# Full-body red and near-infrared LED light panel on a wheeled stand

**Who it's for**
- Salons and studios that sell light sessions. The client stands 150 to 300 mm in front of the panel for 1 to 30 minutes. Staff roll it into place and set it while standing beside the client.
- Middle price. 1,000 a year.

**Light**
- Lit field from no more than 200 mm above the floor to at least 1,800 mm, and at least 400 mm wide.
- Red (660 nm), near infrared (850 nm), blue and yellow, each dimmed separately, with pulsing and a timer. Settings also by 2.4 GHz radio.
- At least 50 mW/cm² at 150 mm with everything on, and even light from 200 mm.

**Power and heat**
- 220 to 240 V, at most 2,200 W from one wall socket.
- Sessions back to back in dry rooms up to 30 °C.
- If it overheats, the light goes off even when the controls have failed.

**Size and handling**
- Panel at most 45 kg, for two people to lift, and at most 110 mm deep over everything that sticks out.
- Floor space at most 800 x 750 mm, with the wheels turned any way.
- Panel and stand ship apart; the customer joins them with one hand tool at most.

**Safety**
- Stays upright on a 10° slope in any direction.
- The standard test finger (IEC 61032, probe B, 12 mm) reaches nothing live or moving.

**Making it**
- We are a general equipment maker with machining, welding, painting, sheet-metal work and electronics assembly. Outside suppliers do castings, extrusions, rubber, plastics and catalogue parts.

---

## A field of light as tall as a person

I start from the lit field, because it sets the size of everything else. I divide it into equal modules, so that one board, one lens and one heat sink repeat. A module is a grid of 9 by 10 places, 26.5 mm apart across and 22.5 up. Six places take screws, which leaves 84 LEDs: 36 red, 36 infrared, 6 blue and 6 yellow.

One module lights a width of 230 mm, so I need two side by side, which light 468. On a stand that puts the panel's bottom at 150 mm, the lowest lenses start 173 mm above the floor. Seven rows would end at 1,785 mm, just short of the 1,800 asked. Eight rows reach 2,017. That makes 16 modules and 1,344 LEDs, in a housing of 1,890 x 505 mm.

Each board takes about 111 W, so 16 take 1,776 W. Over 184 x 47 cm that is about 205 mW/cm² of electrical power, and a quarter of it must reach the client as light. Bare LEDs spread theirs too widely, so each gets a collimator with a beam of about 30°. I estimate 60 mW/cm², still to be measured.

Loose lenses would mean 1,344 pieces to place. I mould 14 together, which makes 96 clusters. Each lens stands in its hole in the face and is trapped by the board behind it, without glue. Acrylic is clear and moulds well, and 96,000 clusters a year pay for a polished tool.

## Fitting fans and supplies into one layer

The heat is about 75 W a board. Sinks, fans and supplies all want the space behind the boards. Stacked one behind the other, they would need 36 mm to the fin tips, 32 for a supply on its rail, 25 for a fan and 1 for the cover. That is 94 mm, and an antenna behind it brings the total to about 121, over the 110 allowed.

So I put them side by side. A 120 mm fan sits behind each module, and the supplies sit on rails behind the joints between the rows, where the fans leave 112 mm. The sinks follow the same division: their fins lie under the fans, and only a flat 2 mm base runs under the rails. The fins end 2.7 mm short of the fans, and the housing comes out 65 mm deep.

Two extruded aluminium sinks span each row and stiffen the face. Each has seven fins, 23 high and 460 long, or 0.148 m² of fin surface. To shed 75 W at 20 K above the air, they need 25 W/m²K, which is reasonable with a fan blowing on them. Air enters through the back and leaves by slots in the sides and between the fans, about 57 cm² a fan. At an estimated 50 m³/h a fan, a board's 75 W warms the air by about 5 K.

An aluminium-core board would conduct better. I use glass-epoxy 0.8 mm thick, with twelve thermal vias at each LED still to be laid out, and must prove it by measurement. The vias bring copper through to the back, so a silicone pad insulates the board from the sink. Screws in four lines 67.5 mm apart hold each board down.

## Power, and a cut-off that needs no software

Four bought 36 V, 500 W supplies each feed four boards, at 444 W. Sixteen small ones would need sixteen sets of mains joints. At 31 mm high, a supply clears the cover by 8.7 mm. On the boards, each of nine strings is to have its own step-down regulator, so the current doesn't depend on the LEDs' voltage. A separate 12 V supply runs the fans and the control board.

The controller could watch the temperature, but the brief wants a cut-off that survives its failure. Sixteen bimetal thermostats, one behind each board, lie in series with the coil of the relay that feeds the LED supplies. One opening at 70 °C, or a broken lead, drops the relay.

The whole draws 1,960 W, or 8.5 A at 230 V. That would load a 10 A inlet to 85% for hours, so I take a 16 A C20 inlet with switch and fuse. The touchscreen goes in the side wall, where staff can reach it beside the client. The antenna stands outside the steel.

## Sheet metal light enough to lift

At 1,000 a year, punched and folded steel needs no large tools. The shell is a 1 mm channel with four straight bends; two laser-cut 2 mm caps with round corners are welded on and ground. The cover is flat, carries only the fans, and gets two ribs. I estimate the panel at 39.4 kg. Shell and cover have about 1.7 m² of steel left after punching, so 1.5 mm sheet would add 6.6 kg and break the 45 kg limit.

## A stand that leaves room for feet

A base plate or a front crossbar would lie where the client stands. I use two legs running front to back, with one cross member directly under the panel, so feet fit in the 490 mm between the legs. Behind, the legs keep a wall 290 mm from the fans' grilles.

Legs 550 mm long without ballast would pass the 10° slope. But with the castors braked and turned inward, about 70 N at 1.5 m would start to tip the stand forward or back (476 N x 219 / 1,500), and 77 N sideways (476 N x 244 / 1,500). So the legs are 650 mm long, though they reach further into the room, and take 745 of the 750 mm of floor with the brake pedals turned outward. Inside each lies a steel bar of 40 x 60 x 500 mm as ballast, 9.4 kg, welded in at both ends before the caps close the leg.

With 29 kg of stand, the centre of gravity is about 680 mm up. A 10° slope needs the wheels' contacts 120 mm from the middle. Turned inward, the castors still touch at 269 along the legs and 244 across, which gives 19°.

The cross member slides over a spigot on each leg until it butts, and wing screws clamp it. Legs, spigots and cross member are box section. A folded 5 mm holder on each leg takes a lower corner of the panel, with ramps to guide it in. The weight rests on two rubber cushions on the cross member. Through each holder a star knob and, 64 mm below it, an M6 bolt pull the panel against a steel bar. When the panel's top is pushed back, it turns about the bar's upper edge, only 8 mm above the knob; the bolt holds it with a lever of 72 mm.

The castors are bought, rated 40 kg each, with brakes. On an uneven floor two may carry everything, 34 kg each.

## Order of assembly

The weldments are finished and painted first. The shell lies face down and takes the touchscreen, then the lens clusters. Boards, pads and sinks are joined in a jig and lowered in as complete rows. The rails are loaded on the bench and screwed on pillars behind the rows, and everything is wired in the open shell. The cover, with its fans, is plugged in and screwed on last. The customer pushes the legs into the cross member, clamps them, lowers the panel in and tightens knobs and bolts.

## Against the brief

- Lit field: met, 173 to 2,017 mm above the floor and 468 wide. The front prongs hide up to 7 mm of the outermost lenses in the lowest rows, which still leaves 455 clear.
- Separate dimming, pulsing, timer and radio: the leads, touchscreen and antenna are drawn; the boards' circuits aren't in the model yet, and must be laid out and tested with the firmware.
- 50 mW/cm² and evenness: to be tested. I expect an even field from about 150 mm with everything on; blue or yellow alone, with six LEDs a board, will be patchier. If the buyer, still to be asked, wants those even too, they need more LEDs.
- Power: met, 1,960 W of 2,200: 1,776 for the boards, 58 for the fans and an estimated 126 for controls and losses.
- Back-to-back sessions at 30 °C: to be tested. I estimate 50 to 59 °C at the sinks, which leaves little for a warmer room.
- Cut-off without the controls: thermostats, relay and leads are drawn; the control board, which links them, must be laid out so that no fault there bypasses them. Then to be tested.
- Panel's mass: met by estimate, 39.4 kg.
- Depth: met, 91.5 mm over the antenna, with the mains cord unplugged; its connector, not in the model, may stand out 43 mm from the inlet at most.
- Floor space: met, about 695 x 745 mm with the brake pedals turned outward, if the castor bought reaches no more than 80 mm from its stem.
- Slope: met, 19° at the worst castor position.
- Test finger: not shown. The vents and grilles are 5 mm wide, but the finger's tapered tip can enter them, and the fan blades start 5.9 mm behind the cover's outer face. Its reach must be worked out, and the slots narrowed if it touches.
- One hand tool: met, a 4 mm hexagon key for the two bolts.
- Middle price: not costed; to be worked out before release.

Two weak spots remain. With the castors braked and turned inward, about 120 N at 1.5 m starts to tip it (668 N x 269 / 1,500). Sideways it takes about 109 N (668 N x 244 / 1,500), which longer legs hardly change. A stumbling client can push harder than either, so before release stronger castors with more ballast, and legs further apart, must be worked out; the model has neither. The present castors bear only 12 kg more, which would bring the sideways push to about 128 N (785 N x 244 / 1,500). A push test from all sides, castors braked and turned inward, must then set the ballast's final weight. And at 2,040 mm tall, it won't roll upright through a 2 m doorway. For that it needs shorter modules; whether the buyer's doors are that low is an open question.

design.py (build123d, millimetres) builds the pieces and their assembly, and ends with product, the parts list, where each made piece names the folder of its shop programs. Its other words: bodies: what moves as one, the first standing still; joins: how the copies of a body hold; joints: a tree, each at 0 in the pose drawn; rolls: how it runs on the floor; cables: drawn only; order: each copy with the way it comes from, and how far; show: about six seconds of the product at work; along: threaded on before the wire is fixed; yearly: how many are made in a year; spec: the ratings, loads, sizes and flows of such a product. Part 1 of 2:

FILE: design.py
"""Full-body red and near-infrared LED panel on a wheeled stand."""
import math

from build123d import *


# Housing
HEIGHT, WIDTH, DEPTH, CORNER = 1890, 505, 65, 15
SHEET, BEND, LONG_BEND = 1, 1, 4  # thickness of shell, cover and rails; inside radius of short and long bends
SIDE_RETURN, END_RETURN, END_FLANGE = 21, 16, 440  # flanges that carry the cover; a row of modules drops in between them
END_T, END_LEG, END_D = 2, 25, DEPTH - 2 * SHEET  # the end caps reach round the corners and down the sides
SEAM, RELIEF = 0.2, 1.5  # the caps' seams are drawn as fitted, before they are welded shut and ground
SIDE_L = HEIGHT - 2 * (END_LEG + SEAM)
COVER_W, COVER_H, COVER_R = 500, 1889, 14
M3_CLEAR, M3_LOOSE, M4_CLEAR, M6_LOOSE = 3.6, 4, 4.5, 8  # loose where bends or welds lie between the screws
POST_D, POST_HEAD, POST_THREAD, SHORT_POST = 5.4, 5.49, 4, 8  # M3 clinch standoffs with the wide barrel, which seats a board
NUT_D, NUT_POST = 4.2, 4  # short clinch standoffs that serve as nuts
WELD_NUTS = {6: (11, 5, 8), 8: (14, 6.5, 10.5), 10: (17, 8, 12.5)}  # DIN 929: across flats, height, pilot hole
VENT_L, VENT_W, VENT_PITCH, VENT_SLOTS, VENT_GROUP = 40, 5, 8, 10, 124
VENTS = [k * VENT_GROUP for k in range(-7, 8) if k not in (0, 4)]
SCREEN_Y, SCREEN_W, SCREEN_H = HEIGHT / 2 - 420, 43, 57  # window of a 2.8 inch touchscreen
SCREEN_HOLES = [(u, v) for u in (-21, 21) for v in (-39.5, 39.5)]
MOUNT_X, KNOB_Z = 238.5, 102  # axis of the star knobs, from the panel's middle and bottom
BOLT_DROP = 64  # a bolt under each knob keeps the panel from rocking
MOUNT_Y = KNOB_Z - HEIGHT / 2
MOUNT_HOLES = [(s * MOUNT_X, MOUNT_Y - drop) for drop in (0, BOLT_DROP) for s in (1, -1)]
COVER_PITCH, END_PITCH, END_EDGE = 160, 190, 10
SIDE_SCREWS = [(s * MOUNT_X, k * COVER_PITCH) for s in (-1, 1) for k in range(-5, 6)]
END_SCREWS = [(k * END_PITCH, s * (HEIGHT / 2 - END_EDGE)) for s in (1, -1) for k in (-1, 0, 1)]
MOUNT_W, MOUNT_D, MOUNT_L, MOUNT_T = SIDE_RETURN - SHEET, 54, 100, 3  # angle inside each lower corner
MOUNT_SLOT, MOUNT_SLOT_PITCH = (14, VENT_W), 22
MOUNT_SIDE, MOUNT_OFFSET, MOUNT_VENT = WIDTH / 2 - SHEET - MOUNT_X, VENTS[0] - MOUNT_Y, (DEPTH - 3 * SHEET) / 2  # from the knob's nut
SHELL_EARTH, COVER_EARTH, STUD_D, STUD_L = (-3.5 * VENT_GROUP, 38), (216, -350), 4, 15  # in the screen's side wall, and in the cover
RING_T, LOCK_T, NUT_T = 0.8, 0.5, 3.2  # what goes on the earth studs

# Light modules: 2 x 8, each 9 x 10 places, of which 6 take the screws. A board's +x points inboard.
COLUMN_PITCH, ROW_PITCH, MODULE_PITCH = 26.5, 22.5, 232
MODULE_X, MODULE_H, MODULE_R = 4.5 * COLUMN_PITCH, 230, 3
BOARD_IN, BOARD_OUT = 118.5, 111  # a board's edges, from its middle column
ROWS = [(k - 3.5) * MODULE_PITCH for k in range(8)]
GRID = {(c, r): ((c - 4) * COLUMN_PITCH, (4.5 - r) * ROW_PITCH) for r in range(10) for c in range(9)}
POSTS, POST_Y = [GRID[c, r] for r in (0, 9) for c in (1, 4, 7)], GRID[0, 0][1]
LENSES = [p for p in GRID.values() if p not in POSTS]
CLAMP_Y = 1.5 * ROW_PITCH
CLAMPS = [(c * COLUMN_PITCH, s * CLAMP_Y) for s in (1, -1) for c in (-2.5, 0.5, 2.5)]  # screws that press a board's middle on its sinks
LENS_HOLE, LENS_D = 18, 17.2
POST_L, PLATE_PLAY = 10, 0.4  # the board bears on the steel standoffs, and no screw squeezes the acrylic
BAR_W, BAR_T, NECK, DRAFT = 6, 4, 9, 2  # bars nearly as thick as the lenses feed them while they set
NOSE_D, KNEE_D, KNEE_H = 7.4, 11.4, 3  # the reflecting wall is two cones, from the nose right up to the face, for a 30 degree beam
WELL_D, WELL_DEPTH, WELL_TIP = 6.4, 4.5, 1.5  # with its nose on the board, a lens clears the LED's dome by 0.6
EYE_D, EYE_DEPTH = 6.4, 2  # cores out each lens from the front
LED_BOARD_T, BOARD_T, BOARD_HOLE, PAD_T = 0.8, 1.6, 3.5, 0.5
PLUG_X, PLUG_Y = 3.5 * COLUMN_PITCH, 3  # power plug inboard; dimming plugs, in and out, outboard
SINK_L, SINK_W, SINK_BASE, SINK_LAND = 460, 108, 2, 4.5  # two to a row, with the plugs between them; the land takes threads
FIN_T, FIN_H, FIN_PITCH, FIN_COUNT = 1.5, 23, 7.5, 7  # the fins end just short of the fans, so all air passes them
SINK_Y, SINK_Z = (MODULE_H - SINK_W) / 2, POST_L + LED_BOARD_T + PAD_T

# On the rails, which stand behind the joints between the rows
RAILS = [k * MODULE_PITCH for k in range(-3, 4)]
SUPPLY_ROWS, RELAY_Y, INLET_Y, CONTROL_Y = RAILS[::2], RAILS[0], RAILS[1], RAILS[3]
RAIL_L, RAIL_W, RAIL_H, RAIL_POST = 450, 90, 9, 10
RAIL_Z, RAIL_X = SINK_Z + SINK_BASE + RAIL_POST + SHEET, -132  # its back face; where it takes the control board, the relay or the inlet
RAIL_SCREWS = [(u * (MODULE_X + 3 * COLUMN_PITCH), v * (MODULE_PITCH / 2 - POST_Y)) for u in (-1, 1) for v in (-1, 1)]
SUPPLY_END, TERMINAL_PITCH, TERMINAL_STEP, TERMINAL_Z = -40, 9.5, 17, 17  # all terminals line up near the middle
LED_SUPPLY, AUX_SUPPLY = (232, 81, 31), (129, 97, 30)
LED_SUPPLY_HOLES = [(SUPPLY_END + x, y) for x in (35, 205) for y in (-25, 25)]
AUX_SUPPLY_HOLES = [(SUPPLY_END + x, y) for x in (12, 117) for y in (-38.5, 38.5)]
CONTROL_L, CONTROL_W, CONTROL_Z = 100, 70, SHORT_POST - SHEET
CONTROL_HOLES = [(u * (CONTROL_L / 2 - 5), v * (CONTROL_W / 2 - 5)) for u in (-1, 1) for v in (-1, 1)]
CONTROL_PLUGS = {"power": (-43, 8), "fans": (-43, -12), "right": (-22, -29), "left": (22, -29), "heat": (-5, -29), "relay": (8, -29),
                 "screen": (43, 0), "antenna": (25, 25)}
RELAY_HOLES, RELAY_H, RELAY_TABS = [(0, -22), (0, 22)], 22, [(7, 8), (7, -8), (-8, 4), (-8, -4)]  # its contact, then its coil
BRACKET_W, BRACKET_L, BRACKET_FOOT, BRACKET_H = 92, 84, 14, DEPTH - SHEET - 0.5 - RAIL_Z
INLET_X, INLET_W, INLET_H, INLET_SCREW, INLET_BEHIND = 9, 34, 66, 24, 22  # cut-out of the C20 inlet, in the bracket
INLET_SCREWS, INLET_FLANGE = [(INLET_X + s * INLET_SCREW, 0) for s in (-1, 1)], (58, 72)
INLET_TABS, ROCKER_Y = [(-8, 21), (8, 21), (0, -15)], 21  # switched live, switched neutral, earth; they take insulated flag receptacles
ANTENNA_X, ANTENNA_HOLE, SMA = -32, 6.6, 6.35  # 1/4-36 bulkhead thread
MAINS_X, SIDE_X, LOOM_Z, SADDLE_HOLE = -50, 216, 19, 4.8  # the looms run taut from saddle to saddle, clear of the fans
SADDLES = [(x, 0) for x in (-SIDE_X, MAINS_X, SIDE_X)]

# On the rear cover
FAN, FAN_T, FAN_PITCH, FAN_HOLE, FAN_BORE, FAN_HUB = 120, 25, 105, 4.3, 115.6, 42  # standard 120 mm fan face
FAN_X = 125
FANS = [(s * FAN_X, y) for s in (-1, 1) for y in ROWS]
FAN_SCREWS = [(u * FAN_PITCH / 2, v * FAN_PITCH / 2) for u in (-1, 1) for v in (-1, 1)]
FAN_CLEAR, GRILLE_W, GRILLE_PITCH, GRILLE_BAR, GRILLE_SHORT, GRILLE_LONG = 5.5, 5, 8, 4, 12, 25
GRILLE_ROWS, OUTLET_COLUMNS = [(k - 6.5) * GRILLE_PITCH for k in range(14)], [k * (GRILLE_LONG + GRILLE_BAR) for k in (-1, 0, 1)]
INLET_WINDOW, ANTENNA_WINDOW = (61, 75), 13
RIB_X, RIB_L, RIB_W, RIB_H, TIE_HOLE, TIE_Z = 202, 1800, 14, 20, 4, 13
TIES = [k * MODULE_PITCH / 2 for k in range(-7, 8)]

# Stand
CASTOR_H, CASTOR_Y, CASTOR_TURN, WHEEL_D, WHEEL_W, TRAIL = 70, 295, 25, 50, 18, 26
LEG_X, LEG_L, LEG_W, LEG_H, TUBE_WALL, TUBE_R = 270, 650, 50, 80, 2, 4
BALLAST_L, BALLAST_W, BALLAST_H = 500, 40, 60  # ends short of the castors' nuts, and stays under the leg caps' slopes
LEG_END, SLOPE = 38, 22  # height of the leg's ends, and the angle down to them
SLOPE_RUN = (LEG_H - LEG_END) / math.tan(math.radians(SLOPE))
CAP_W = LEG_W - 2 * TUBE_WALL - 0.8  # leaves a weld gap
CAP_RISE, CAP_TIP = (LEG_H - TUBE_WALL - LEG_END) / math.sin(math.radians(SLOPE)), 5.5
FLOOR = CASTOR_H + LEG_H  # where the panel's bottom stands
CUSHION_L, CUSHION_W, CUSHION_T, CUSHION_R = 85, 20, 8, 2
CROSS_L = 2 * LEG_X - LEG_W  # pushed home against its ends, the legs stand at the panel's width
CROSS_D, CROSS_H, SLOT_X, SLOT_L, SLOT_W = 60, 70, 187, 86, 10
SPIGOT_L, SPIGOT_D, SPIGOT_H, SPIGOT_WALL, SPIGOT_R = 80, 55, 65, 4, 8
WING_X, CROSS_Z = LEG_X - (LEG_W + SPIGOT_L) / 2, FLOOR - CUSHION_T - CROSS_H / 2
SPIGOT_PLAY = (CROSS_H - SPIGOT_H) / 2 - TUBE_WALL  # a side; the cross member lies on the spigots, and is clamped to their fronts
HOLDER_T, HOLDER_BEND, HOLDER_X, HOLDER_PLAY = 5, 9.5, WIDTH / 2 + 10, 1
KNOB_BOSS, BOSS_T, BOSS_FROM, BOSS_RAMP = 18, 8, 25, 30  # steel bar on each rear prong
GUIDE_L, GUIDE_W, GUIDE_T, GUIDE_TIP, GUIDE_RAMP, GUIDE_FROM = 45, 16, 4.5, 0.8, 20, 4  # rubber pads on the front prongs and webs
HOLDER_L, HOLDER_Y = DEPTH + BOSS_T + GUIDE_T + HOLDER_PLAY + 2 * HOLDER_T, (BOSS_T - GUIDE_T - HOLDER_PLAY) / 2
PRONG_W, FRONT_PRONG, REAR_PRONG, NOTCH_L, NOTCH_Z, NOTCH_R, TOE_W, TOE_H = 35, 100, 124, 40, 50, 12, 47, 12
KNOB_HOLE = 10  # leaves knob and bolt 2 mm each way for the welded stand's scatter

UP, DOWN = (Align.CENTER, Align.CENTER, Align.MIN), (Align.CENTER, Align.CENTER, Align.MAX)
FLIP = Rot(0, 180, 0)
FACE = Location(Plane((0, -DEPTH / 2, FLOOR + HEIGHT / 2), x_dir=(-1, 0, 0), z_dir=(0, 1, 0)))  # z runs in from the face
BACK = FACE * Pos(0, 0, DEPTH) * FLIP  # z runs in from the back
MODULES = [Pos(s * MODULE_X, y) * Rot(0, 0, 90 - 90 * s) for y in ROWS for s in (1, -1)]
SIDE = Location(Plane((-WIDTH / 2, SCREEN_Y, (DEPTH - SHEET) / 2), x_dir=(0, 0, -1), z_dir=(1, 0, 0)))  # at the screen


def circles(d, places):
    return [Pos(*p) * Wire.make_circle(d / 2) for p in places]


def channel(plane, width, height, thickness, radius):
    """Section of a folded U that stands on its web."""
    with BuildSketch(plane) as section:
        with Locations((0, height)):
            add(box_section(width, 2 * height, thickness, radius + thickness))
        Rectangle(width, 2 * height, mode=Mode.INTERSECT)
    return section.sketch


def make_front_shell():
    deep, edge = DEPTH - SHEET, LONG_BEND + SHEET
    with BuildPart() as walls:
        with BuildSketch(Plane.XZ):
            with Locations((0, deep / 2)):
                add(box_section(WIDTH, deep, SHEET, edge))
                Rectangle(WIDTH - 2 * SIDE_RETURN, deep, mode=Mode.SUBTRACT)
            Rectangle(WIDTH - 2 * edge, deep, mode=Mode.SUBTRACT)
        extrude(amount=SIDE_L / 2, both=True)
        with BuildSketch(Plane.YZ):
            with Locations(*[(y, deep / 2) for y in VENTS]), GridLocations(VENT_PITCH, 0, VENT_SLOTS, 1):
                SlotOverall(VENT_L, VENT_W, rotation=90)
        extrude(amount=WIDTH, both=True, mode=Mode.SUBTRACT)
        with BuildSketch(Plane(SIDE)):
            Rectangle(SCREEN_W, SCREEN_H)
            with Locations(*SCREEN_HOLES):
                Circle(POST_D / 2)
        extrude(amount=SHEET, mode=Mode.SUBTRACT)
        for d, places in ((NUT_D, SIDE_SCREWS), (M6_LOOSE, MOUNT_HOLES)):
            with Locations(*[(x, y, deep) for x, y in places]):
                Hole(d / 2, SHEET)
        with Locations(Location((-WIDTH / 2, *SHELL_EARTH), (0, -90, 0))):
            Hole(STUD_D / 2, SHEET)
    with BuildSketch() as face:  # its ends reach out beside the long bends, and the end caps stand on them
        RectangleRounded(WIDTH, HEIGHT, CORNER)
        with GridLocations(WIDTH, 0, 2, 1):
            Rectangle(2 * edge, SIDE_L, mode=Mode.SUBTRACT)
        with GridLocations(WIDTH, SIDE_L + RELIEF, 2, 2):
            Rectangle(2 * (edge + SHEET), RELIEF, mode=Mode.SUBTRACT)
    holes = [m * hole for m in MODULES for hole in circles(LENS_HOLE, LENSES) + circles(POST_D, POSTS)]
    with BuildPart() as shell:
        extrude(Face(face.wire(), holes), SHEET, dir=(0, 0, 1))
        add(walls.part)
    return shell.part


def make_end_cap():  # closes the top or the bottom, with both round corners; its flange carries the cover
    edge = 2 * END_T
    with BuildPart() as cap:
        extrude(channel(Plane.XY, WIDTH, END_LEG, END_T, CORNER - END_T), END_D)
        with Locations((0, 0, END_D)):
            Box(END_FLANGE, edge, edge, align=DOWN, mode=Mode.SUBTRACT)
            with GridLocations(END_FLANGE + RELIEF, 0, 2, 1):
                Box(RELIEF, edge, edge + END_T, align=DOWN, mode=Mode.SUBTRACT)
        with BuildSketch(Plane.YZ):
            with Locations((END_RETURN, 0)):
                add(box_section(2 * END_RETURN, 2 * END_D, END_T, edge))
            with Locations((0, END_D)):
                Rectangle(END_RETURN, edge, align=(Align.MIN, Align.MAX), mode=Mode.INTERSECT)
        extrude(amount=END_FLANGE / 2, both=True)
        with Locations((0, END_EDGE, END_D)), GridLocations(END_PITCH, 0, 3, 1):
            Hole(NUT_D / 2, END_T)
    return cap.part


def cover_holes():
    return [(M3_LOOSE, SIDE_SCREWS + END_SCREWS), (FAN_CLEAR, [(x + u, y + v) for x, y in FANS for u, v in FAN_SCREWS]),
            (M6_LOOSE, MOUNT_HOLES), (STUD_D, [COVER_EARTH]), (ANTENNA_WINDOW, [(-RAIL_X - ANTENNA_X, INLET_Y)])]


def cover_slots():
    """Middle and length of each slot: the outlets between the fans, and the grilles, whose short bars the fans' struts back."""
    for v in GRILLE_ROWS:
        yield from ((x, y + v, GRILLE_LONG) for x in OUTLET_COLUMNS for y in ROWS)
        reach = round(math.sqrt((FAN_BORE / 2) ** 2 - v ** 2) - GRILLE_BAR / 2)
        for start in (GRILLE_BAR / 2, 1.5 * GRILLE_BAR + GRILLE_LONG):
            if (length := min(GRILLE_LONG, reach - start)) >= GRILLE_SHORT:
                yield from ((x + s * (start + length / 2), y + v, length) for x, y in FANS for s in (-1, 1))


def make_rear_cover():  # carries only the fans
    outline = RectangleRounded(COVER_W, COVER_H, COVER_R).wire()
    holes = [hole for d, places in cover_holes() for hole in circles(d, places)]
    holes += [Pos(x, y) * Wire.make_rect(length, GRILLE_W) for x, y, length in cover_slots()]
    with BuildPart() as cover:
        extrude(Face(outline, holes + [Pos(-RAIL_X - INLET_X, INLET_Y) * Wire.make_rect(*INLET_WINDOW)]), SHEET, dir=(0, 0, 1))
    return cover.part


def make_cover_rib():  # stiffens the cover's length, takes the fan leads' ties, and fences the slack leads off from the fans
    with BuildPart() as rib:
        with BuildSketch(Plane.XZ):
            with Locations((-RIB_W, RIB_H)):
                add(box_section(2 * RIB_W, 2 * RIB_H, SHEET, BEND + SHEET))
                Rectangle(RIB_W, RIB_H, align=(Align.MIN, Align.MAX), mode=Mode.INTERSECT)
        extrude(amount=RIB_L / 2, both=True)
        with Locations(*[Location((0, y, TIE_Z), (0, 90, 0)) for y in TIES]):
            Hole(TIE_HOLE / 2, SHEET)
    return rib.part


def rail_holes():
    return [(M4_CLEAR, LED_SUPPLY_HOLES), (M3_CLEAR, AUX_SUPPLY_HOLES), (M3_LOOSE, RAIL_SCREWS), (SADDLE_HOLE, SADDLES),
            (POST_D, [(RAIL_X + x, y) for x, y in CONTROL_HOLES]), (NUT_D, [(RAIL_X + x, y) for x, y in RELAY_HOLES])]


def make_driver_rail():  # ties two rows together; takes either supply, the control board, the relay or the inlet
    with BuildPart() as rail:
        extrude(channel(Plane.YZ.rotated((180, 0, 0)), RAIL_W, RAIL_H, SHEET, BEND), RAIL_L / 2, both=True)
        for d, places in rail_holes():
            with Locations(*places):
                Hole(d / 2)
    return rail.part


def bracket_openings():
    with BuildSketch() as openings:
        with Locations((INLET_X, 0)):
            Rectangle(INLET_W, INLET_H)
        with Locations(*INLET_SCREWS):
            Circle(NUT_D / 2)
        with Locations((ANTENNA_X, 0)):
            Circle(ANTENNA_HOLE / 2)
    return openings.sketch


def make_inlet_bracket():  # holds inlet and antenna just under their windows in the cover
    wall, foot = (BRACKET_W - SHEET) / 2, BRACKET_W / 2 + BRACKET_FOOT
    with BuildPart() as bracket:
        with BuildSketch(Plane.XZ):
            with BuildLine():
                FilletPolyline((-foot, SHEET / 2), (-wall, SHEET / 2), (-wall, BRACKET_H - SHEET / 2), (wall, BRACKET_H - SHEET / 2),
                               (wall, SHEET / 2), (foot, SHEET / 2), radius=BEND + SHEET / 2)
            trace(line_width=SHEET)
        extrude(amount=BRACKET_L / 2, both=True)
        extrude(bracket_openings(), BRACKET_H, mode=Mode.SUBTRACT)
    return bracket.part


def make_right_mount():  # passes the pull of knob and bolt from the return flange to the side wall; its slots keep the vents open
    with BuildPart() as mount:
        with BuildSketch(Plane.XZ.offset(-MOUNT_OFFSET)):
            with Locations((MOUNT_SIDE - MOUNT_W, MOUNT_D)):
                add(box_section(2 * MOUNT_W, 2 * MOUNT_D, MOUNT_T, 2 * MOUNT_T))
                Rectangle(MOUNT_W, MOUNT_D, align=(Align.MIN, Align.MAX), mode=Mode.INTERSECT)
        extrude(amount=MOUNT_L / 2, both=True)
        with BuildSketch(Plane.YZ):
            with Locations((MOUNT_OFFSET, MOUNT_VENT)), GridLocations(VENT_PITCH, MOUNT_SLOT_PITCH, VENT_SLOTS, 2):
                SlotOverall(*MOUNT_SLOT, rotation=90)
        extrude(amount=MOUNT_SIDE, mode=Mode.SUBTRACT)
        with Locations((0, 0), (0, -BOLT_DROP)):
            Hole(WELD_NUTS[6][2] / 2, MOUNT_T + 1)
    return mount.part


def make_left_mount():
    return mirror(make_right_mount(), Plane.YZ)


def make_lens_plate():
    """14 collimators on thick bars, trapped between the face, in whose holes they stand, and the board.
    The tip in each well gathers the middle rays, and the cones' wall reflects the wide ones forward."""
    nose, end = POST_L - SHEET - PLATE_PLAY, 2 * ROW_PITCH
    places = [(c * COLUMN_PITCH, r * ROW_PITCH) for c in (-1, 0, 1) for r in range(-2, 3) if (c, r) != (0, 2)]
    with BuildPart() as lens:
        with BuildSketch(Plane.XZ):
            Polygon((0, EYE_DEPTH - SHEET), (EYE_D / 2 - 0.2, EYE_DEPTH - SHEET), (EYE_D / 2, -SHEET), (LENS_D / 2 - 0.1, -SHEET), (LENS_D / 2, 0),
                    (KNEE_D / 2, nose - KNEE_H), (NOSE_D / 2, nose), (WELL_D / 2, nose), (WELL_D / 2 - 0.1, nose - WELL_DEPTH),
                    (0, nose - WELL_DEPTH + WELL_TIP), align=None)
        revolve()
    with BuildPart() as plate:
        with BuildSketch():  # two spines, which run out to the gates
            with Locations((0, end + BAR_W / 2 + 1)), GridLocations(COLUMN_PITCH, 0, 2, 1):
                Rectangle(BAR_W, 2 * end + LENS_D, align=(Align.CENTER, Align.MAX))
        extrude(amount=BAR_T, taper=DRAFT)
        split(bisect_by=Plane.XZ.offset(end + LENS_D / 2), keep=Keep.BOTTOM)
        with BuildSketch():  # a neck to each outer lens; the middle ones join both spines
            with Locations(*[(x + s * NECK, y) for x, y in places for s in (-1, 1) if s * x <= 0]):
                Rectangle(COLUMN_PITCH - 2 * NECK, BAR_W)
        extrude(amount=BAR_T, taper=DRAFT)
        with Locations(*places):
            add(lens.part)
    return plate.part


def make_led_board():
    with BuildPart() as board:
        with BuildSketch():
            with Locations(((BOARD_IN - BOARD_OUT) / 2, 0)):
                RectangleRounded(BOARD_IN + BOARD_OUT, MODULE_H, MODULE_R)
            with Locations(*POSTS, *CLAMPS):
                Circle(BOARD_HOLE / 2, mode=Mode.SUBTRACT)
        extrude(amount=LED_BOARD_T)
    return board.part

def sink_holes(places):
    """Where these holes of both boards fall on a sink."""
    return [(s * (MODULE_X - x), y - SINK_Y) for s in (-1, 1) for x, y in places if y > 0]


def make_thermal_pad():  # firm, on glass cloth: conducts heat, and insulates the boards' backs from the sink
    with BuildPart() as pad:
        with BuildSketch():
            RectangleRounded(SINK_L, SINK_W, MODULE_R)
            with Locations(*sink_holes(POSTS + CLAMPS)):
                Circle(M3_CLEAR / 2, mode=Mode.SUBTRACT)
        extrude(amount=PAD_T)
    return pad.part

def sink_section():
    with BuildSketch() as section:
        Rectangle(SINK_W, SINK_BASE, align=(Align.CENTER, Align.MIN))
        with Locations((CLAMP_Y - SINK_Y, 0)):
            Rectangle(FIN_PITCH, SINK_LAND, align=(Align.CENTER, Align.MIN))
            with Locations(*[((k - 2.5) * FIN_PITCH, SINK_BASE) for k in range(FIN_COUNT)]):
                Rectangle(FIN_T, FIN_H, align=(Align.CENTER, Align.MIN))
    return section.sketch


def make_heat_sink():  # spans both boards of a row and stiffens the face; its fins lead the air to the side vents and the outlets
    with BuildPart() as sink:
        extrude(Plane.YZ * sink_section(), SINK_L / 2, both=True)
        for d, places in ((M3_CLEAR, POSTS), (3, CLAMPS)):
            with Locations(*sink_holes(places)):
                Hole(d / 2)
    return sink.part


def make_control_board():
    with BuildPart() as board:
        with BuildSketch():
            RectangleRounded(CONTROL_L, CONTROL_W, MODULE_R)
            with Locations(*CONTROL_HOLES):
                Circle(BOARD_HOLE / 2, mode=Mode.SUBTRACT)
        extrude(amount=BOARD_T)
    return board.part


def box_section(w, h, wall, r):
    with BuildSketch() as section:
        RectangleRounded(w, h, r)
        RectangleRounded(w - 2 * wall, h - 2 * wall, r - wall, mode=Mode.SUBTRACT)
    return section.sketch


def make_leg():
    end = LEG_L / 2
    with BuildPart() as leg:
        extrude(Plane.XZ * Pos(0, LEG_H / 2) * box_section(LEG_W, LEG_H, TUBE_WALL, TUBE_R), end, both=True)
        with BuildSketch(Plane.YZ) as side:
            Polygon((-end, 0), (end, 0), (end, LEG_END), (end - SLOPE_RUN, LEG_H), (SLOPE_RUN - end, LEG_H), (-end, LEG_END), align=None)
            fillet(side.vertices().group_by(Axis.Y)[1], TUBE_R)
        extrude(amount=LEG_W, both=True, mode=Mode.INTERSECT)
        with Locations((0, -CASTOR_Y, TUBE_WALL), (0, CASTOR_Y, TUBE_WALL)):
            Hole(WELD_NUTS[10][2] / 2, TUBE_WALL)
    return leg.part


def make_leg_cap():  # closes the end and the slope, welded in flush between the leg's walls
    cos, sin, t = math.cos(math.radians(SLOPE)), math.sin(math.radians(SLOPE)), TUBE_WALL
    y, z = -CAP_RISE * cos, LEG_END + CAP_RISE * sin
    with BuildPart() as cap:
        with BuildSketch(Plane.YZ):
            with BuildLine():
                FilletPolyline((0, t), (0, LEG_END), (y, z), radius=TUBE_R)
                Line((y, z), (y - t * sin, z - t * cos))
                FilletPolyline((y - t * sin, z - t * cos), (-t, LEG_END - t * (1 - sin) / cos), (-t, t), radius=TUBE_R - t)
                Line((-t, t), (0, t))
            make_face()
        extrude(amount=CAP_W / 2, both=True)
        corners = cap.edges().filter_by(lambda e: abs(e.length - t) < 1e-4).sort_by(Axis.Z)
        fillet(corners[:2], TUBE_R - t)
        fillet(corners[-2:], CAP_TIP)
    return cap.part


def make_ballast():  # flat bar on the leg's floor, against tipping
    with BuildPart() as ballast:
        Box(BALLAST_W, BALLAST_L, BALLAST_H, align=UP)
    return ballast.part


def make_spigot():  # welded to the leg; the cross member slides over it
    with BuildPart() as spigot:
        extrude(Plane.YZ * box_section(SPIGOT_D, SPIGOT_H, SPIGOT_WALL, SPIGOT_R), SPIGOT_L / 2, both=True)
        with Locations(Location((0, -SPIGOT_D / 2, -SPIGOT_PLAY), (90, 0, 0))):
            Hole(WELD_NUTS[8][2] / 2, SPIGOT_WALL)
    return spigot.part


def make_cross_member():
    with BuildPart() as cross:
        extrude(Plane.YZ * box_section(CROSS_D, CROSS_H, TUBE_WALL, TUBE_R), CROSS_L / 2, both=True)
        with BuildSketch(Plane.XZ):
            with GridLocations(2 * SLOT_X, 0, 2, 1):
                SlotOverall(SLOT_L, SLOT_W)
        extrude(amount=CROSS_D, mode=Mode.SUBTRACT)
    return cross.part


def prong(height):
    """A holder's flange, from the outside of its web (x = 0); its toe reaches down beside the leg."""
    heel = LEG_X - LEG_W / 2 - HOLDER_X - 0.5
    with BuildSketch() as outline:
        Polygon((0, 0), (0, height), (-PRONG_W, height), (-PRONG_W, TOE_H), (-TOE_W, -TOE_H), (heel, -TOE_H), (heel, 0), align=None)
        fillet(outline.vertices().group_by(Axis.X)[1].sort_by(Axis.Y)[0], 30)
        fillet(outline.vertices().group_by(Axis.Y)[-1].sort_by(Axis.X)[0], 4)
        fillet(outline.vertices().sort_by(Axis.X)[0], 2)
    return outline.sketch


def make_right_holder():
    with BuildPart() as prongs:
        extrude(Plane.XZ * prong(FRONT_PRONG), HOLDER_L, dir=(0, -1, 0))
        extrude(Plane.XZ * prong(REAR_PRONG), HOLDER_L, dir=(0, 1, 0))
    with BuildPart() as holder:
        with BuildSketch(Plane.XY.offset(-TOE_H)):
            with Locations((-TOE_W, 0)):
                add(box_section(2 * TOE_W, HOLDER_L, HOLDER_T, HOLDER_BEND + HOLDER_T))
        extrude(amount=REAR_PRONG + TOE_H)
        add(prongs.part, mode=Mode.INTERSECT)
        with BuildSketch(Plane.YZ):
            with Locations((0, NOTCH_Z + REAR_PRONG / 2)):
                RectangleRounded(NOTCH_L, REAR_PRONG, NOTCH_R)
        extrude(amount=-HOLDER_T, mode=Mode.SUBTRACT)
        with Locations(*[Location((MOUNT_X - HOLDER_X, HOLDER_L / 2, KNOB_Z - drop), (-90, 0, 0)) for drop in (0, BOLT_DROP)]):
            Hole(KNOB_HOLE / 2, HOLDER_T)
    return holder.part


def make_left_holder():
    return mirror(make_right_holder(), Plane.YZ)


def make_knob_boss():  # its ramp leads the panel in; knob and bolt draw the panel onto it, steel on steel
    with BuildPart() as boss:
        with BuildSketch(Plane.XZ):
            Polygon((0, BOSS_FROM), (BOSS_T, BOSS_FROM), (BOSS_T, REAR_PRONG), (0, REAR_PRONG - BOSS_T / math.tan(math.radians(BOSS_RAMP))), align=None)
        extrude(amount=KNOB_BOSS / 2, both=True)
        with Locations(*[Location((0, 0, KNOB_Z - drop), (0, 90, 0)) for drop in (0, BOLT_DROP)]):
            Hole(KNOB_HOLE / 2)
    return boss.part


def make_guide_pad():  # its ramp leads the panel in, and centres it on the knobs' holes
    ramp = (GUIDE_T - GUIDE_TIP) / math.tan(math.radians(GUIDE_RAMP))
    with BuildPart() as pad:
        with BuildSketch(Plane.YZ):
            Polygon((0, 0), (GUIDE_L, 0), (GUIDE_L, GUIDE_TIP), (GUIDE_L - ramp, GUIDE_T), (0, GUIDE_T), align=None)
        extrude(amount=GUIDE_W / 2, both=True)
    return pad.part


def make_cushion():  # lines the cross member
    with BuildPart() as cushion:
        with BuildSketch():
            RectangleRounded(CUSHION_W, CUSHION_L, CUSHION_R)
        extrude(amount=CUSHION_T)
    return cushion.part


# Bought parts
def make_screw(d, length):  # pan head, cross recess
    head, high = {3: (5.6, 2.4), 4: (8, 3.1), 4.8: (9.1, 4)}[d]
    with BuildPart() as screw:
        Cylinder(head / 2, high, align=UP)
        chamfer(screw.edges().sort_by(Axis.Z)[-1], high * 0.45)
        with Locations((0, 0, high)), PolarLocations(0, 2, angular_range=180):
            Box(0.8 * d, 0.2 * d, high, mode=Mode.SUBTRACT)
        Cylinder(d / 2, length, align=DOWN)
    return screw.part


def make_bolt():  # button head, hexagon socket
    with BuildPart() as bolt:
        Cylinder(10.5 / 2, 3.3, align=UP)
        chamfer(bolt.edges().sort_by(Axis.Z)[-1], 2.4)
        with BuildSketch(Plane.XY.offset(3.3)):
            RegularPolygon(4 / 2, 6, major_radius=False)
        extrude(amount=-2, mode=Mode.SUBTRACT)
        Cylinder(6 / 2, 25, align=DOWN)
    return bolt.part


def make_ring(outside, bore, high):  # washers, sleeves and open standoffs
    with BuildPart() as ring:
        Cylinder(outside / 2, high, align=UP)
        Hole(bore / 2)
    return ring.part


def make_blind_standoff(high):  # the hexagon that is clinched into the sheet is drawn round
    with BuildPart() as standoff:
        Cylinder(POST_D / 2, high, align=UP)
        Cylinder(POST_HEAD / 2, SHEET, align=UP)
        with Locations((0, 0, high)):
            Hole(3 / 2, POST_THREAD)
    return standoff.part


def make_nut(d, flats, high, pilot=None, pilot_l=0.9):
    with BuildPart() as nut:
        with BuildSketch():
            RegularPolygon(flats / 2, 6, major_radius=False)
        extrude(amount=high)
        if pilot:
            Cylinder(pilot / 2, pilot_l, align=DOWN)
        Hole(d / 2)
    return nut.part


def make_rail_standoff():
    with BuildPart() as standoff:
        add(make_nut(3, 5.5, RAIL_POST))
        Cylinder(3 / 2, RAIL_POST - 6, align=UP)
        Cylinder(3 / 2, 6, align=DOWN)
    return standoff.part


def make_saddle():  # its split barb is pushed through the rail
    with BuildPart() as saddle:
        Box(15, 8, 2, align=UP)
        Box(15, 5, LOOM_Z + 7, align=UP)
        with Locations((0, 0, LOOM_Z)):
            Box(12, 5, 11, mode=Mode.SUBTRACT)
        Cylinder(SADDLE_HOLE / 2 - 0.1, SHEET, align=DOWN)
        with Locations((0, 0, -SHEET)):
            Cone(1.6, SADDLE_HOLE / 2 + 0.4, 4, align=DOWN)
        Box(8, 1.8, SHEET + 4, align=DOWN, mode=Mode.SUBTRACT)
    return saddle.part


def make_thermostat():  # TO-220 case; its leads leave toward +x
    with BuildPart() as thermostat:
        with Locations((5, 0)):
            Box(16, 10, 1.3, align=UP)
        with Locations((8.5, 0)):
            Box(9, 10, 4.5, align=UP)
        Hole(3.2 / 2)
    return thermostat.part


def make_relay():
    with BuildPart() as relay:
        Box(27, 32, RELAY_H, align=UP)
        Box(16, 52, 2, align=UP)
        with Locations(*RELAY_HOLES):
            Hole(M3_CLEAR / 2)
        with Locations(*[(x, y, RELAY_H) for x, y in RELAY_TABS]):
            Box(6.3, 0.8, 8, align=UP)
    return relay.part


def make_antenna():
    with BuildPart() as antenna:
        Cone(10 / 2, 8 / 2, 28, align=UP)
        Cylinder(SMA / 2, 7, align=DOWN)
    return antenna.part


def make_ring_terminal():
    with BuildPart() as terminal:
        with BuildSketch():
            Circle(8.5 / 2)
            Rectangle(10, 3.4, align=(Align.MIN, Align.CENTER))
            Circle(4.3 / 2, mode=Mode.SUBTRACT)
        extrude(amount=RING_T)
        with Locations(Location((13, 0, 2.3), (0, 90, 0))):
            Cylinder(4.5 / 2, 10)
    return terminal.part


def make_fan_frame():  # a reverse-flow fan: the air enters past the struts, at z = 0
    with BuildPart() as frame:
        with BuildSketch(Plane.XY, Plane.XY.offset(FAN_T - 4)):
            RectangleRounded(FAN, FAN, 6)
        extrude(amount=4)
        with Locations(*FAN_SCREWS):  # ribbed corners: the screws cut their thread over their whole length
            Box(10, 10, FAN_T, align=UP)
            Hole(FAN_HOLE / 2)
        Cylinder(FAN / 2 - 0.2, FAN_T, align=UP)
        Hole(FAN_BORE / 2)
        Cylinder(FAN_HUB / 2, 3.4, align=UP)
        with PolarLocations(0, 2, angular_range=180):
            Box(FAN_BORE + 1, 4.4, 3.4, align=UP)
    return frame.part


def make_fan_rotor():
    with BuildPart() as rotor:
        with Locations((0, 0, 3.8)):
            Cylinder(FAN_HUB / 2, FAN_T - 4.3, align=UP)
        with Locations((0, 0, 14)), PolarLocations(36, 7):
            Box(38, 26, 1.2, rotation=(-42, 0, 0))
    return rotor.part


def terminal_y(k):
    """Terminals 0 to 6 of a supply: live, neutral, earth, two minus, two plus."""
    return (k - 3) * TERMINAL_PITCH


def make_supply(size, holes, thread, deep):  # without its vent holes and the flap over its terminals
    length, width, high = size
    with BuildPart() as supply:
        with Locations((SUPPLY_END + TERMINAL_STEP, 0)):
            Box(length - TERMINAL_STEP, width, high, align=(Align.MIN, Align.CENTER, Align.MIN))
            Box(TERMINAL_STEP, width, TERMINAL_Z, align=(Align.MAX, Align.CENTER, Align.MIN))
        with Locations(*[(SUPPLY_END + TERMINAL_STEP / 2, terminal_y(k), TERMINAL_Z) for k in range(7)]):
            Cylinder(3.3, 2.5, align=UP)
        with Locations(*holes):
            Cylinder(thread / 2, deep, align=UP, mode=Mode.SUBTRACT)
    return supply.part


def make_inlet():  # the flange seats on z = 0, the cord plugs in from +z
    with BuildPart() as inlet:
        with BuildSketch():
            RectangleRounded(*INLET_FLANGE, 4)
            with GridLocations(2 * INLET_SCREW, 0, 2, 1):
                Circle(M3_CLEAR / 2, mode=Mode.SUBTRACT)
        extrude(amount=3)
        Box(INLET_W - 0.6, INLET_H - 0.6, INLET_BEHIND, align=DOWN)
        with Locations((0, -19, 3)):  # IEC 60320 C20 mouth and its three blades
            Box(29, 21, 20, align=DOWN, mode=Mode.SUBTRACT)
            with Locations((-6.5, -4, -20), (6.5, -4, -20), (0, 4, -20)):
                Box(5, 2, 16, align=UP)
        with Locations((0, 0, 3)):  # fuse drawer
            Box(24, 8, 1, align=UP)
        with Locations((0, ROCKER_Y, 3)):
            Box(26, 16.4, 9, align=DOWN, mode=Mode.SUBTRACT)
        with Locations(*[(x, y, -INLET_BEHIND) for x, y in INLET_TABS]):
            Box(0.8, 6.3, 8, align=DOWN)
    return inlet.part


def make_rocker():
    with BuildPart() as rocker:
        with BuildSketch(Plane.XZ):
            Polygon((-11.8, 4), (0, 2.5), (11.8, 4), (11, -3), (-11, -3), align=None)
        extrude(amount=8, both=True)
    return rocker.part


def make_touchscreen():  # its glass lies half a millimetre behind the window; the outside is at z = 0
    with BuildPart() as screen:
        with Locations((0, 0, SHORT_POST)):
            Box(50, 69, SHORT_POST - SHEET - 0.5, align=DOWN)
        with BuildSketch(Plane.XY.offset(SHORT_POST)):
            Rectangle(50, 85)
            with Locations(*SCREEN_HOLES):
                Circle(3.2 / 2, mode=Mode.SUBTRACT)
        extrude(amount=BOARD_T)
        with Locations((-12, 0, SHORT_POST + BOARD_T)):  # four-pin socket
            Box(7, 12, 4, align=UP)
    return screen.part


def make_castor_head():
    with BuildPart() as head:
        Cylinder(18, 5, align=DOWN)
        fillet(head.edges().sort_by(Axis.Z)[-1], 2)
        Cylinder(6, 13, align=DOWN)
        with Locations((0, 0, -12.4)):
            Cylinder(8.5, 2, align=DOWN)
        Cylinder(10 / 2, 15, align=UP)
    return head.part


def make_castor_fork():
    axle = (TRAIL, WHEEL_D / 2 - CASTOR_H)
    with BuildPart() as fork:
        with BuildSketch(Plane.XY.offset(-5.2)):
            Circle(18)
            Rectangle(42, WHEEL_W + 8, align=(Align.MIN, Align.CENTER))
            Circle(6.1, mode=Mode.SUBTRACT)
        extrude(amount=-7)
        with BuildSketch(Plane.XZ.offset(WHEEL_W / 2 + 3), Plane.XZ.offset(-WHEEL_W / 2 - 3)):
            with Locations((8, -14)):
                Rectangle(40, 8)
            with Locations(axle):
                Circle(8)
            make_hull()
        extrude(amount=1, both=True)
        with BuildSketch(Plane.XZ):  # brake pedal and shoe, drawn released
            Polygon((41, -6), (41, -12), (48, -12), (48, -27), (41, -22), (40, -23.5), (52, -33), (52, -12), (64, -9), (74, -14), (76, -11), (65, -4), align=None)
        extrude(amount=WHEEL_W / 2 + 1, both=True)
        with Locations(Location((axle[0], 0, axle[1]), (90, 0, 0))):
            Cylinder(3, WHEEL_W + 12)
    return fork.part


def make_castor_wheel():
    with BuildPart() as wheel:
        with Locations(Location((TRAIL, 0, WHEEL_D / 2 - CASTOR_H), (90, 0, 0))):
            Cylinder(WHEEL_D / 2, WHEEL_W)
            fillet(wheel.edges().filter_by(GeomType.CIRCLE), 3.5)
            Cylinder(18.5, WHEEL_W, mode=Mode.SUBTRACT)
            Cylinder(18.5, WHEEL_W / 2)
            Cylinder(7, WHEEL_W + 3.6)
            Hole(3.1)
    return wheel.part


def make_star_knob():
    with BuildPart() as knob:
        with BuildSketch(Plane.XY.offset(10)) as star:
            Circle(16)
            with PolarLocations(18, 7):
                Circle(4.8, mode=Mode.SUBTRACT)
            fillet(star.vertices(), 2)
        extrude(amount=11)
        fillet(knob.edges().group_by(Axis.Z)[-1], 1.5)
        Cylinder(6, 10, align=UP)
        Cylinder(6 / 2, 25, align=DOWN)
    return knob.part


def make_wing_screw():
    with BuildPart() as screw:
        Cone(8, 6.25, 10, align=UP)
        for s in (-1, 1):
            with BuildSketch(Plane.XZ):
                with Locations((s * 13, 13.5)):
                    Circle(6.5)
                with Locations((s * 3, 5.5)):
                    Rectangle(3, 7)
                make_hull()
            extrude(amount=2, both=True)
        Cylinder(8 / 2, 16, align=DOWN)
    return screw.part


# Places. The first of a pair is on the right.
SIDES = (1, -1)
CASTORS = [Pos(s * LEG_X, y, CASTOR_H) * Rot(0, 0, CASTOR_TURN) for s in SIDES for y in (-CASTOR_Y, CASTOR_Y)]
WINGS = [Pos(s * WING_X, -CROSS_D / 2, CROSS_Z) * Rot(90, 0, 0) for s in SIDES]
MOUNTS = [BACK * Pos(*p) for p in MOUNT_HOLES]
KNOBS = [place * Pos(0, 0, -BOSS_T - HOLDER_T) * FLIP for place in MOUNTS]  # two knobs, then two bolts
GUIDES = [place for s in SIDES for place in (
    *[Pos(s * MOUNT_X, HOLDER_Y - HOLDER_L / 2 + HOLDER_T, FLOOR + z) * Rot(90, 180, 0) for z in (GUIDE_FROM, FRONT_PRONG - GUIDE_L)],
    Pos(s * (HOLDER_X - HOLDER_T), 0, FLOOR + GUIDE_FROM) * Rot(90, -90 * s, 0))]
PLATES = [FACE * Pos(-c * COLUMN_PITCH, y, SHEET + PLATE_PLAY / 2) * Rot(0, 0, a) * Pos(0, 2.5 * ROW_PITCH)
          for c in (7.5, -7.5, 4.5, -4.5, 1.5, -1.5) for y in ROWS for a in (0, 180)]
BOARDS = [FACE * m * Pos(0, 0, POST_L + LED_BOARD_T) * FLIP for m in MODULES]
SINKS = [FACE * Pos(0, y, SINK_Z) * Rot(0, 0, a) * Pos(0, SINK_Y) for y in ROWS for a in (0, 180)]
# Of a module's six posts, one takes a thermostat, the outer ones take the rails' standoffs, and the rest plain screws.
THERMOSTATS = [FACE * m * Pos(0, POST_Y, SINK_Z + SINK_BASE) for m in MODULES]
RAIL_POSTS = [FACE * Pos(x, row + y, SINK_Z + SINK_BASE) for row in RAILS for x, y in RAIL_SCREWS]
MODULE_SCREWS = [place for place in (FACE * m * Pos(*p, SINK_Z + SINK_BASE) for m in MODULES for p in POSTS)
                 if all((place.position - other.position).length > 1 for other in THERMOSTATS + RAIL_POSTS)]
DECK = {y: FACE * Pos(0, y, RAIL_Z) for y in RAILS}
CONTROL, RELAY, BRACKET = (DECK[y] * Pos(RAIL_X, 0) for y in (CONTROL_Y, RELAY_Y, INLET_Y))
INLET, ANTENNA = (BRACKET * Pos(x, 0, BRACKET_H) for x in (INLET_X, ANTENNA_X))
FAN_PLACES = [BACK * Pos(x, y, SHEET) for x, y in FANS]  # they draw through the cover and blow on the sinks
STUDS = [FACE * Pos(-WIDTH / 2, *SHELL_EARTH) * Rot(0, 90, 0), BACK * Pos(*COVER_EARTH)]
# The inlet's earth has the first nut of the shell's stud to itself; on it lie the leads to the supplies and to the cover.
RINGS = [STUDS[0] * Pos(0, 0, SHEET + k * RING_T + (k > 0) * (LOCK_T + NUT_T)) * Rot(0, 0, turn) for k, turn in enumerate((-90, -120, 90))]
RINGS.append(STUDS[1] * Pos(0, 0, SHEET) * Rot(0, 0, 90))
LOCKS = [RINGS[k] * Pos(0, 0, RING_T) for k in (0, 2, 3)]

if __name__ == "__main__":
    standoff, short_standoff, rail_standoff = make_blind_standoff(POST_L), make_blind_standoff(SHORT_POST), make_rail_standoff()
    nut_post, saddle, thermostat, guide_pad = make_ring(NUT_D, 3, NUT_POST), make_saddle(), make_thermostat(), make_guide_pad()

    lens_plate, led_board, thermal_pad, heat_sink = make_lens_plate(), make_led_board(), make_thermal_pad(), make_heat_sink()
    m3x3, m3x5, m3x6, m3x8, m4x5, tapping = (make_screw(*size) for size in ((3, 3), (3, 5), (3, 6), (3, 8), (4, 5), (4.8, 16)))

    rail, supply, fan_frame, fan_rotor = make_driver_rail(), make_supply(LED_SUPPLY, LED_SUPPLY_HOLES, 4, 5), make_fan_frame(), make_fan_rotor()
    leg, cap, spigot, cushion = make_leg(), make_leg_cap(), make_spigot(), make_cushion()
    head, fork, wheel = make_castor_head(), make_castor_fork(), make_castor_wheel()
    weld_nut = {d: make_nut(d, *size) for d, size in WELD_NUTS.items()}
    assembly = Compound(children=[
        *[Pos(s * LEG_X, 0, CASTOR_H + TUBE_WALL) * make_ballast() for s in SIDES],  # Ballast
        *[Pos(s * LEG_X, 0, CASTOR_H) * leg for s in SIDES],  # Leg
        *[Pos(s * LEG_X, 0, CASTOR_H) * Rot(0, 0, a) * Pos(0, LEG_L / 2) * cap for s in SIDES for a in (180, 0)],  # Leg cap
        *[place * Pos(0, 0, TUBE_WALL) * weld_nut[10] for place in CASTORS],  # Castor nut
        *[Pos(s * WING_X, -SPIGOT_PLAY, CROSS_Z + SPIGOT_PLAY) * spigot for s in SIDES],  # Spigot
        *[place * Pos(0, 0, -TUBE_WALL - SPIGOT_WALL) * FLIP * weld_nut[8] for place in WINGS],  # Spigot nut
        Pos(HOLDER_X, HOLDER_Y, FLOOR) * make_right_holder(),  # Right holder-1
        Pos(-HOLDER_X, HOLDER_Y, FLOOR) * make_left_holder(),  # Left holder-1
        *[Pos(s * MOUNT_X, DEPTH / 2, FLOOR) * Rot(0, 0, 90) * make_knob_boss() for s in SIDES],  # Knob boss
        *[place * guide_pad for place in GUIDES],  # Guide pad
        *[Pos(s * (WING_X - SPIGOT_L / 2), 0, FLOOR - CUSHION_T) * Rot(0, 0, 90) * cushion for s in SIDES],  # Cushion
        Pos(0, 0, CROSS_Z) * make_cross_member(),  # Cross member-1
        *[place * make_ring(16, 8.4, 1.6) for place in WINGS],  # Washer
        *[place * Pos(0, 0, 1.6) * make_ring(14.8, 8.1, 2) for place in WINGS],  # Spring washer
        *[place * Pos(0, 0, 1.6 + 2) * Rot(0, 0, 20) * make_wing_screw() for place in WINGS],  # Wing screw
        *[place * head for place in CASTORS],  # Castor head
        *[place * fork for place in CASTORS],  # Castor fork
        *[place * wheel for place in CASTORS],  # Castor wheel
        *[place * make_ring(18, 6.4, 1.6) for place in KNOBS],  # Knob washer
        *[place * Pos(0, 0, 1.6) * make_star_knob() for place in KNOBS[:2]],  # Star knob
        *[place * Pos(0, 0, 1.6) * make_bolt() for place in KNOBS[2:]],  # Holder bolt
        FACE * make_front_shell(),  # Front shell-1
        *[FACE * Rot(0, 0, a) * Pos(0, -HEIGHT / 2, SHEET) * make_end_cap() for a in (180, 0)],  # End cap
        MOUNTS[0] * Pos(0, 0, 2 * SHEET) * make_right_mount(),  # Right mount-1
        MOUNTS[1] * Pos(0, 0, 2 * SHEET) * make_left_mount(),  # Left mount-1
        *[place * Pos(0, 0, 2 * SHEET + MOUNT_T) * Rot(0, 0, 30) * weld_nut[6] for place in MOUNTS],  # Mount nut
        *[BACK * Pos(*p, SHEET) * nut_post for p in SIDE_SCREWS + END_SCREWS],  # Cover standoff
        *[FACE * m * Pos(*p) * standoff for m in MODULES for p in POSTS],  # Module standoff
        *[place * lens_plate for place in PLATES],  # Lens plate
        *[place * led_board for place in BOARDS],  # LED board
        *[place * Pos(0, 0, -PAD_T) * thermal_pad for place in SINKS],  # Thermal pad
        *[place * heat_sink for place in SINKS],  # Heat sink
        *[place * Pos(*p, LED_BOARD_T) * m3x6 for place in BOARDS for p in CLAMPS],  # Board screw
        *[place * m3x6 for place in MODULE_SCREWS],  # Module screw
        *[place * thermostat for place in THERMOSTATS],  # Thermostat
        *[place * Pos(0, 0, 1.3) * m3x8 for place in THERMOSTATS],  # Thermostat screw
        *[FACE * SIDE * Pos(*p) * short_standoff for p in SCREEN_HOLES],  # Screen standoff
        FACE * SIDE * make_touchscreen(),  # Touchscreen-1
        *[FACE * SIDE * Pos(*p, SHORT_POST + BOARD_T) * m3x5 for p in SCREEN_HOLES],  # Screen screw
        *[place * rail_standoff for place in RAIL_POSTS],  # Rail standoff
        *[DECK[y] * rail for y in RAILS],  # Driver rail
        *[place * Pos(0, 0, RAIL_POST + SHEET) * m3x6 for place in RAIL_POSTS],  # Rail screw
        *[DECK[y] * Pos(*p) * saddle for y in RAILS for p in SADDLES],  # Wire saddle
        *[DECK[y] * supply for y in SUPPLY_ROWS],  # LED supply
        *[DECK[y] * Pos(*p, -SHEET) * FLIP * m4x5 for y in SUPPLY_ROWS for p in LED_SUPPLY_HOLES],  # Supply screw
        DECK[INLET_Y] * make_supply(AUX_SUPPLY, AUX_SUPPLY_HOLES, 3, 3),  # Auxiliary supply-1
        *[DECK[INLET_Y] * Pos(*p, -SHEET) * FLIP * m3x3 for p in AUX_SUPPLY_HOLES],  # Auxiliary screw
        *[CONTROL * Pos(*p, -SHEET) * short_standoff for p in CONTROL_HOLES],  # Control standoff
        CONTROL * Pos(0, 0, CONTROL_Z) * make_control_board(),  # Control board-1
        *[CONTROL * Pos(*p, CONTROL_Z + BOARD_T) * m3x5 for p in CONTROL_HOLES],  # Control screw
        *[RELAY * Pos(*p) * FLIP * nut_post for p in RELAY_HOLES],  # Relay standoff
        RELAY * make_relay(),  # Mains relay-1
        *[RELAY * Pos(*p, 2) * m3x6 for p in RELAY_HOLES],  # Relay screw
        BRACKET * make_inlet_bracket(),  # Inlet bracket-1
        ANTENNA * make_antenna(),  # Antenna-1
        ANTENNA * Pos(0, 0, -SHEET) * FLIP * make_nut(SMA, 8, 2),  # Antenna nut-1
        INLET * make_inlet(),  # Mains inlet-1
        INLET * Pos(0, ROCKER_Y, 2) * Rot(0, -9, 0) * make_rocker(),  # Mains switch rocker-1
        *[INLET * Pos(s * INLET_SCREW, 0) * FLIP * nut_post for s in SIDES],  # Inlet standoff
        *[INLET * Pos(s * INLET_SCREW, 0, 3) * m3x8 for s in SIDES],  # Inlet screw
        BACK * make_rear_cover(),  # Rear cover-1
        *[BACK * Rot(0, 0, a) * Pos(RIB_X, 0, SHEET) * make_cover_rib() for a in (0, 180)],  # Cover rib
        *[place * fan_frame for place in FAN_PLACES],  # Fan frame
        *[place * fan_rotor for place in FAN_PLACES],  # Fan rotor
        *[place * Pos(*p, -SHEET) * FLIP * tapping for place in FAN_PLACES for p in FAN_SCREWS],  # Fan screw
        *[place * Cylinder(STUD_D / 2, STUD_L, align=UP) for place in STUDS],  # Earth stud
        *[place * make_ring_terminal() for place in RINGS],  # Earth terminal
        *[place * make_ring(8, 4.3, LOCK_T) for place in LOCKS],  # Lock washer
        *[place * Pos(0, 0, LOCK_T) * make_nut(4, 7, NUT_T) for place in LOCKS],  # Earth nut
        *[BACK * Pos(*p) * FLIP * m3x5 for p in SIDE_SCREWS + END_SCREWS],  # Cover screw
    ])


# Wiring. Points are in FACE, whose -x is the screen's side.
def wire(d, colour, *points):
    """Straight runs from point to point, with rounded corners."""
    spots, through = [(FACE * Pos(*p)).position for p in points], []
    for a, b in zip(spots, spots[1:]):
        way, ease = (b - a).normalized(), min(4, (b - a).length / 3)
        through += [["frame", tuple(p), tuple(way)] for p in (a + way * ease * (a != spots[0]), b - way * ease * (b != spots[-1]))]
    return {"d": d, "finish": f"{colour} plastic", "through": through}


def spot(place, *offset):
    return tuple((FACE.inverse() * place * Pos(*offset)).position)


def terminal(row, k):
    return spot(DECK[row], SUPPLY_END + TERMINAL_STEP / 2, terminal_y(k), TERMINAL_Z + 2.5)


def control(plug, x=0, y=0):
    return spot(CONTROL * Pos(*CONTROL_PLUGS[plug]), x, y, CONTROL_Z + BOARD_T)


def lift(point, z, x=0, y=0):
    return point[0] + x, point[1] + y, z


def loom(a, b, x):
    """From a to b along the line x, through the saddles between them."""
    return a, (x, a[1], RAIL_Z + LOOM_Z), (x, b[1], RAIL_Z + LOOM_Z), b


def from_control(plug, b, x):
    """From a plug of the control board along its rail, under the cover's rib to the side, and on to b."""
    edge, low = CONTROL_Y + (RAIL_W / 2 - 4) * (1 if plug[1] > CONTROL_Y + 10 else -1), RAIL_Z + 15
    return plug, lift(plug, RAIL_Z + 24), (plug[0], edge, low), *loom((math.copysign(RIB_X + 4, x), edge, low), b, x)


def mains():
    """1.5 mm2. The inlet feeds the auxiliary supply; from there live goes through the relay, and on from LED supply to LED supply."""
    live, neutral, earth = [spot(INLET, x, y, -INLET_BEHIND - 8) for x, y in INLET_TABS]
    common, contact = [spot(RELAY, x, y, RELAY_H + 8) for x, y in RELAY_TABS[:2]]
    rings, low = [spot(ring, 18, 0, 2.3) for ring in RINGS], RAIL_Z + 7
    yield wire(3, "green", earth, (earth[0], INLET_Y - 46, low), (-SIDE_X, INLET_Y - 42, low), lift(rings[0], rings[0][2], 3, -12), rings[0])
    for k, (colour, start, y) in enumerate((("brown", live, 46), ("blue", neutral, 46), ("green", rings[1], -47))):
        x, ends = MAINS_X + 3.5 * (k - 1), [terminal(row, k) for row in (INLET_Y, *SUPPLY_ROWS)]
        yield wire(3, colour, start, (max(start[0], -SIDE_X), INLET_Y + y, low + k), (MAINS_X - 14, INLET_Y + y, low + k), lift(ends[0], RAIL_Z + 22, -30), ends[0])
        if colour == "brown":
            yield wire(3, colour, *loom(ends.pop(0), lift(common, common[2] + 3, 20), x), common)
            yield wire(3, colour, contact, lift(contact, contact[2] + 3, 20), lift(ends[0], RAIL_Z + 22, -15), ends[0])
        for a, b in zip(ends, ends[1:]):
            yield wire(3, colour, *loom(a, b, x))
    yield wire(3, "green", rings[2], lift(rings[2], 42, 4, 25), (-SIDE_X - 12, COVER_EARTH[1] + 110, 50), lift(rings[3], 54, 0, 70), rings[3])
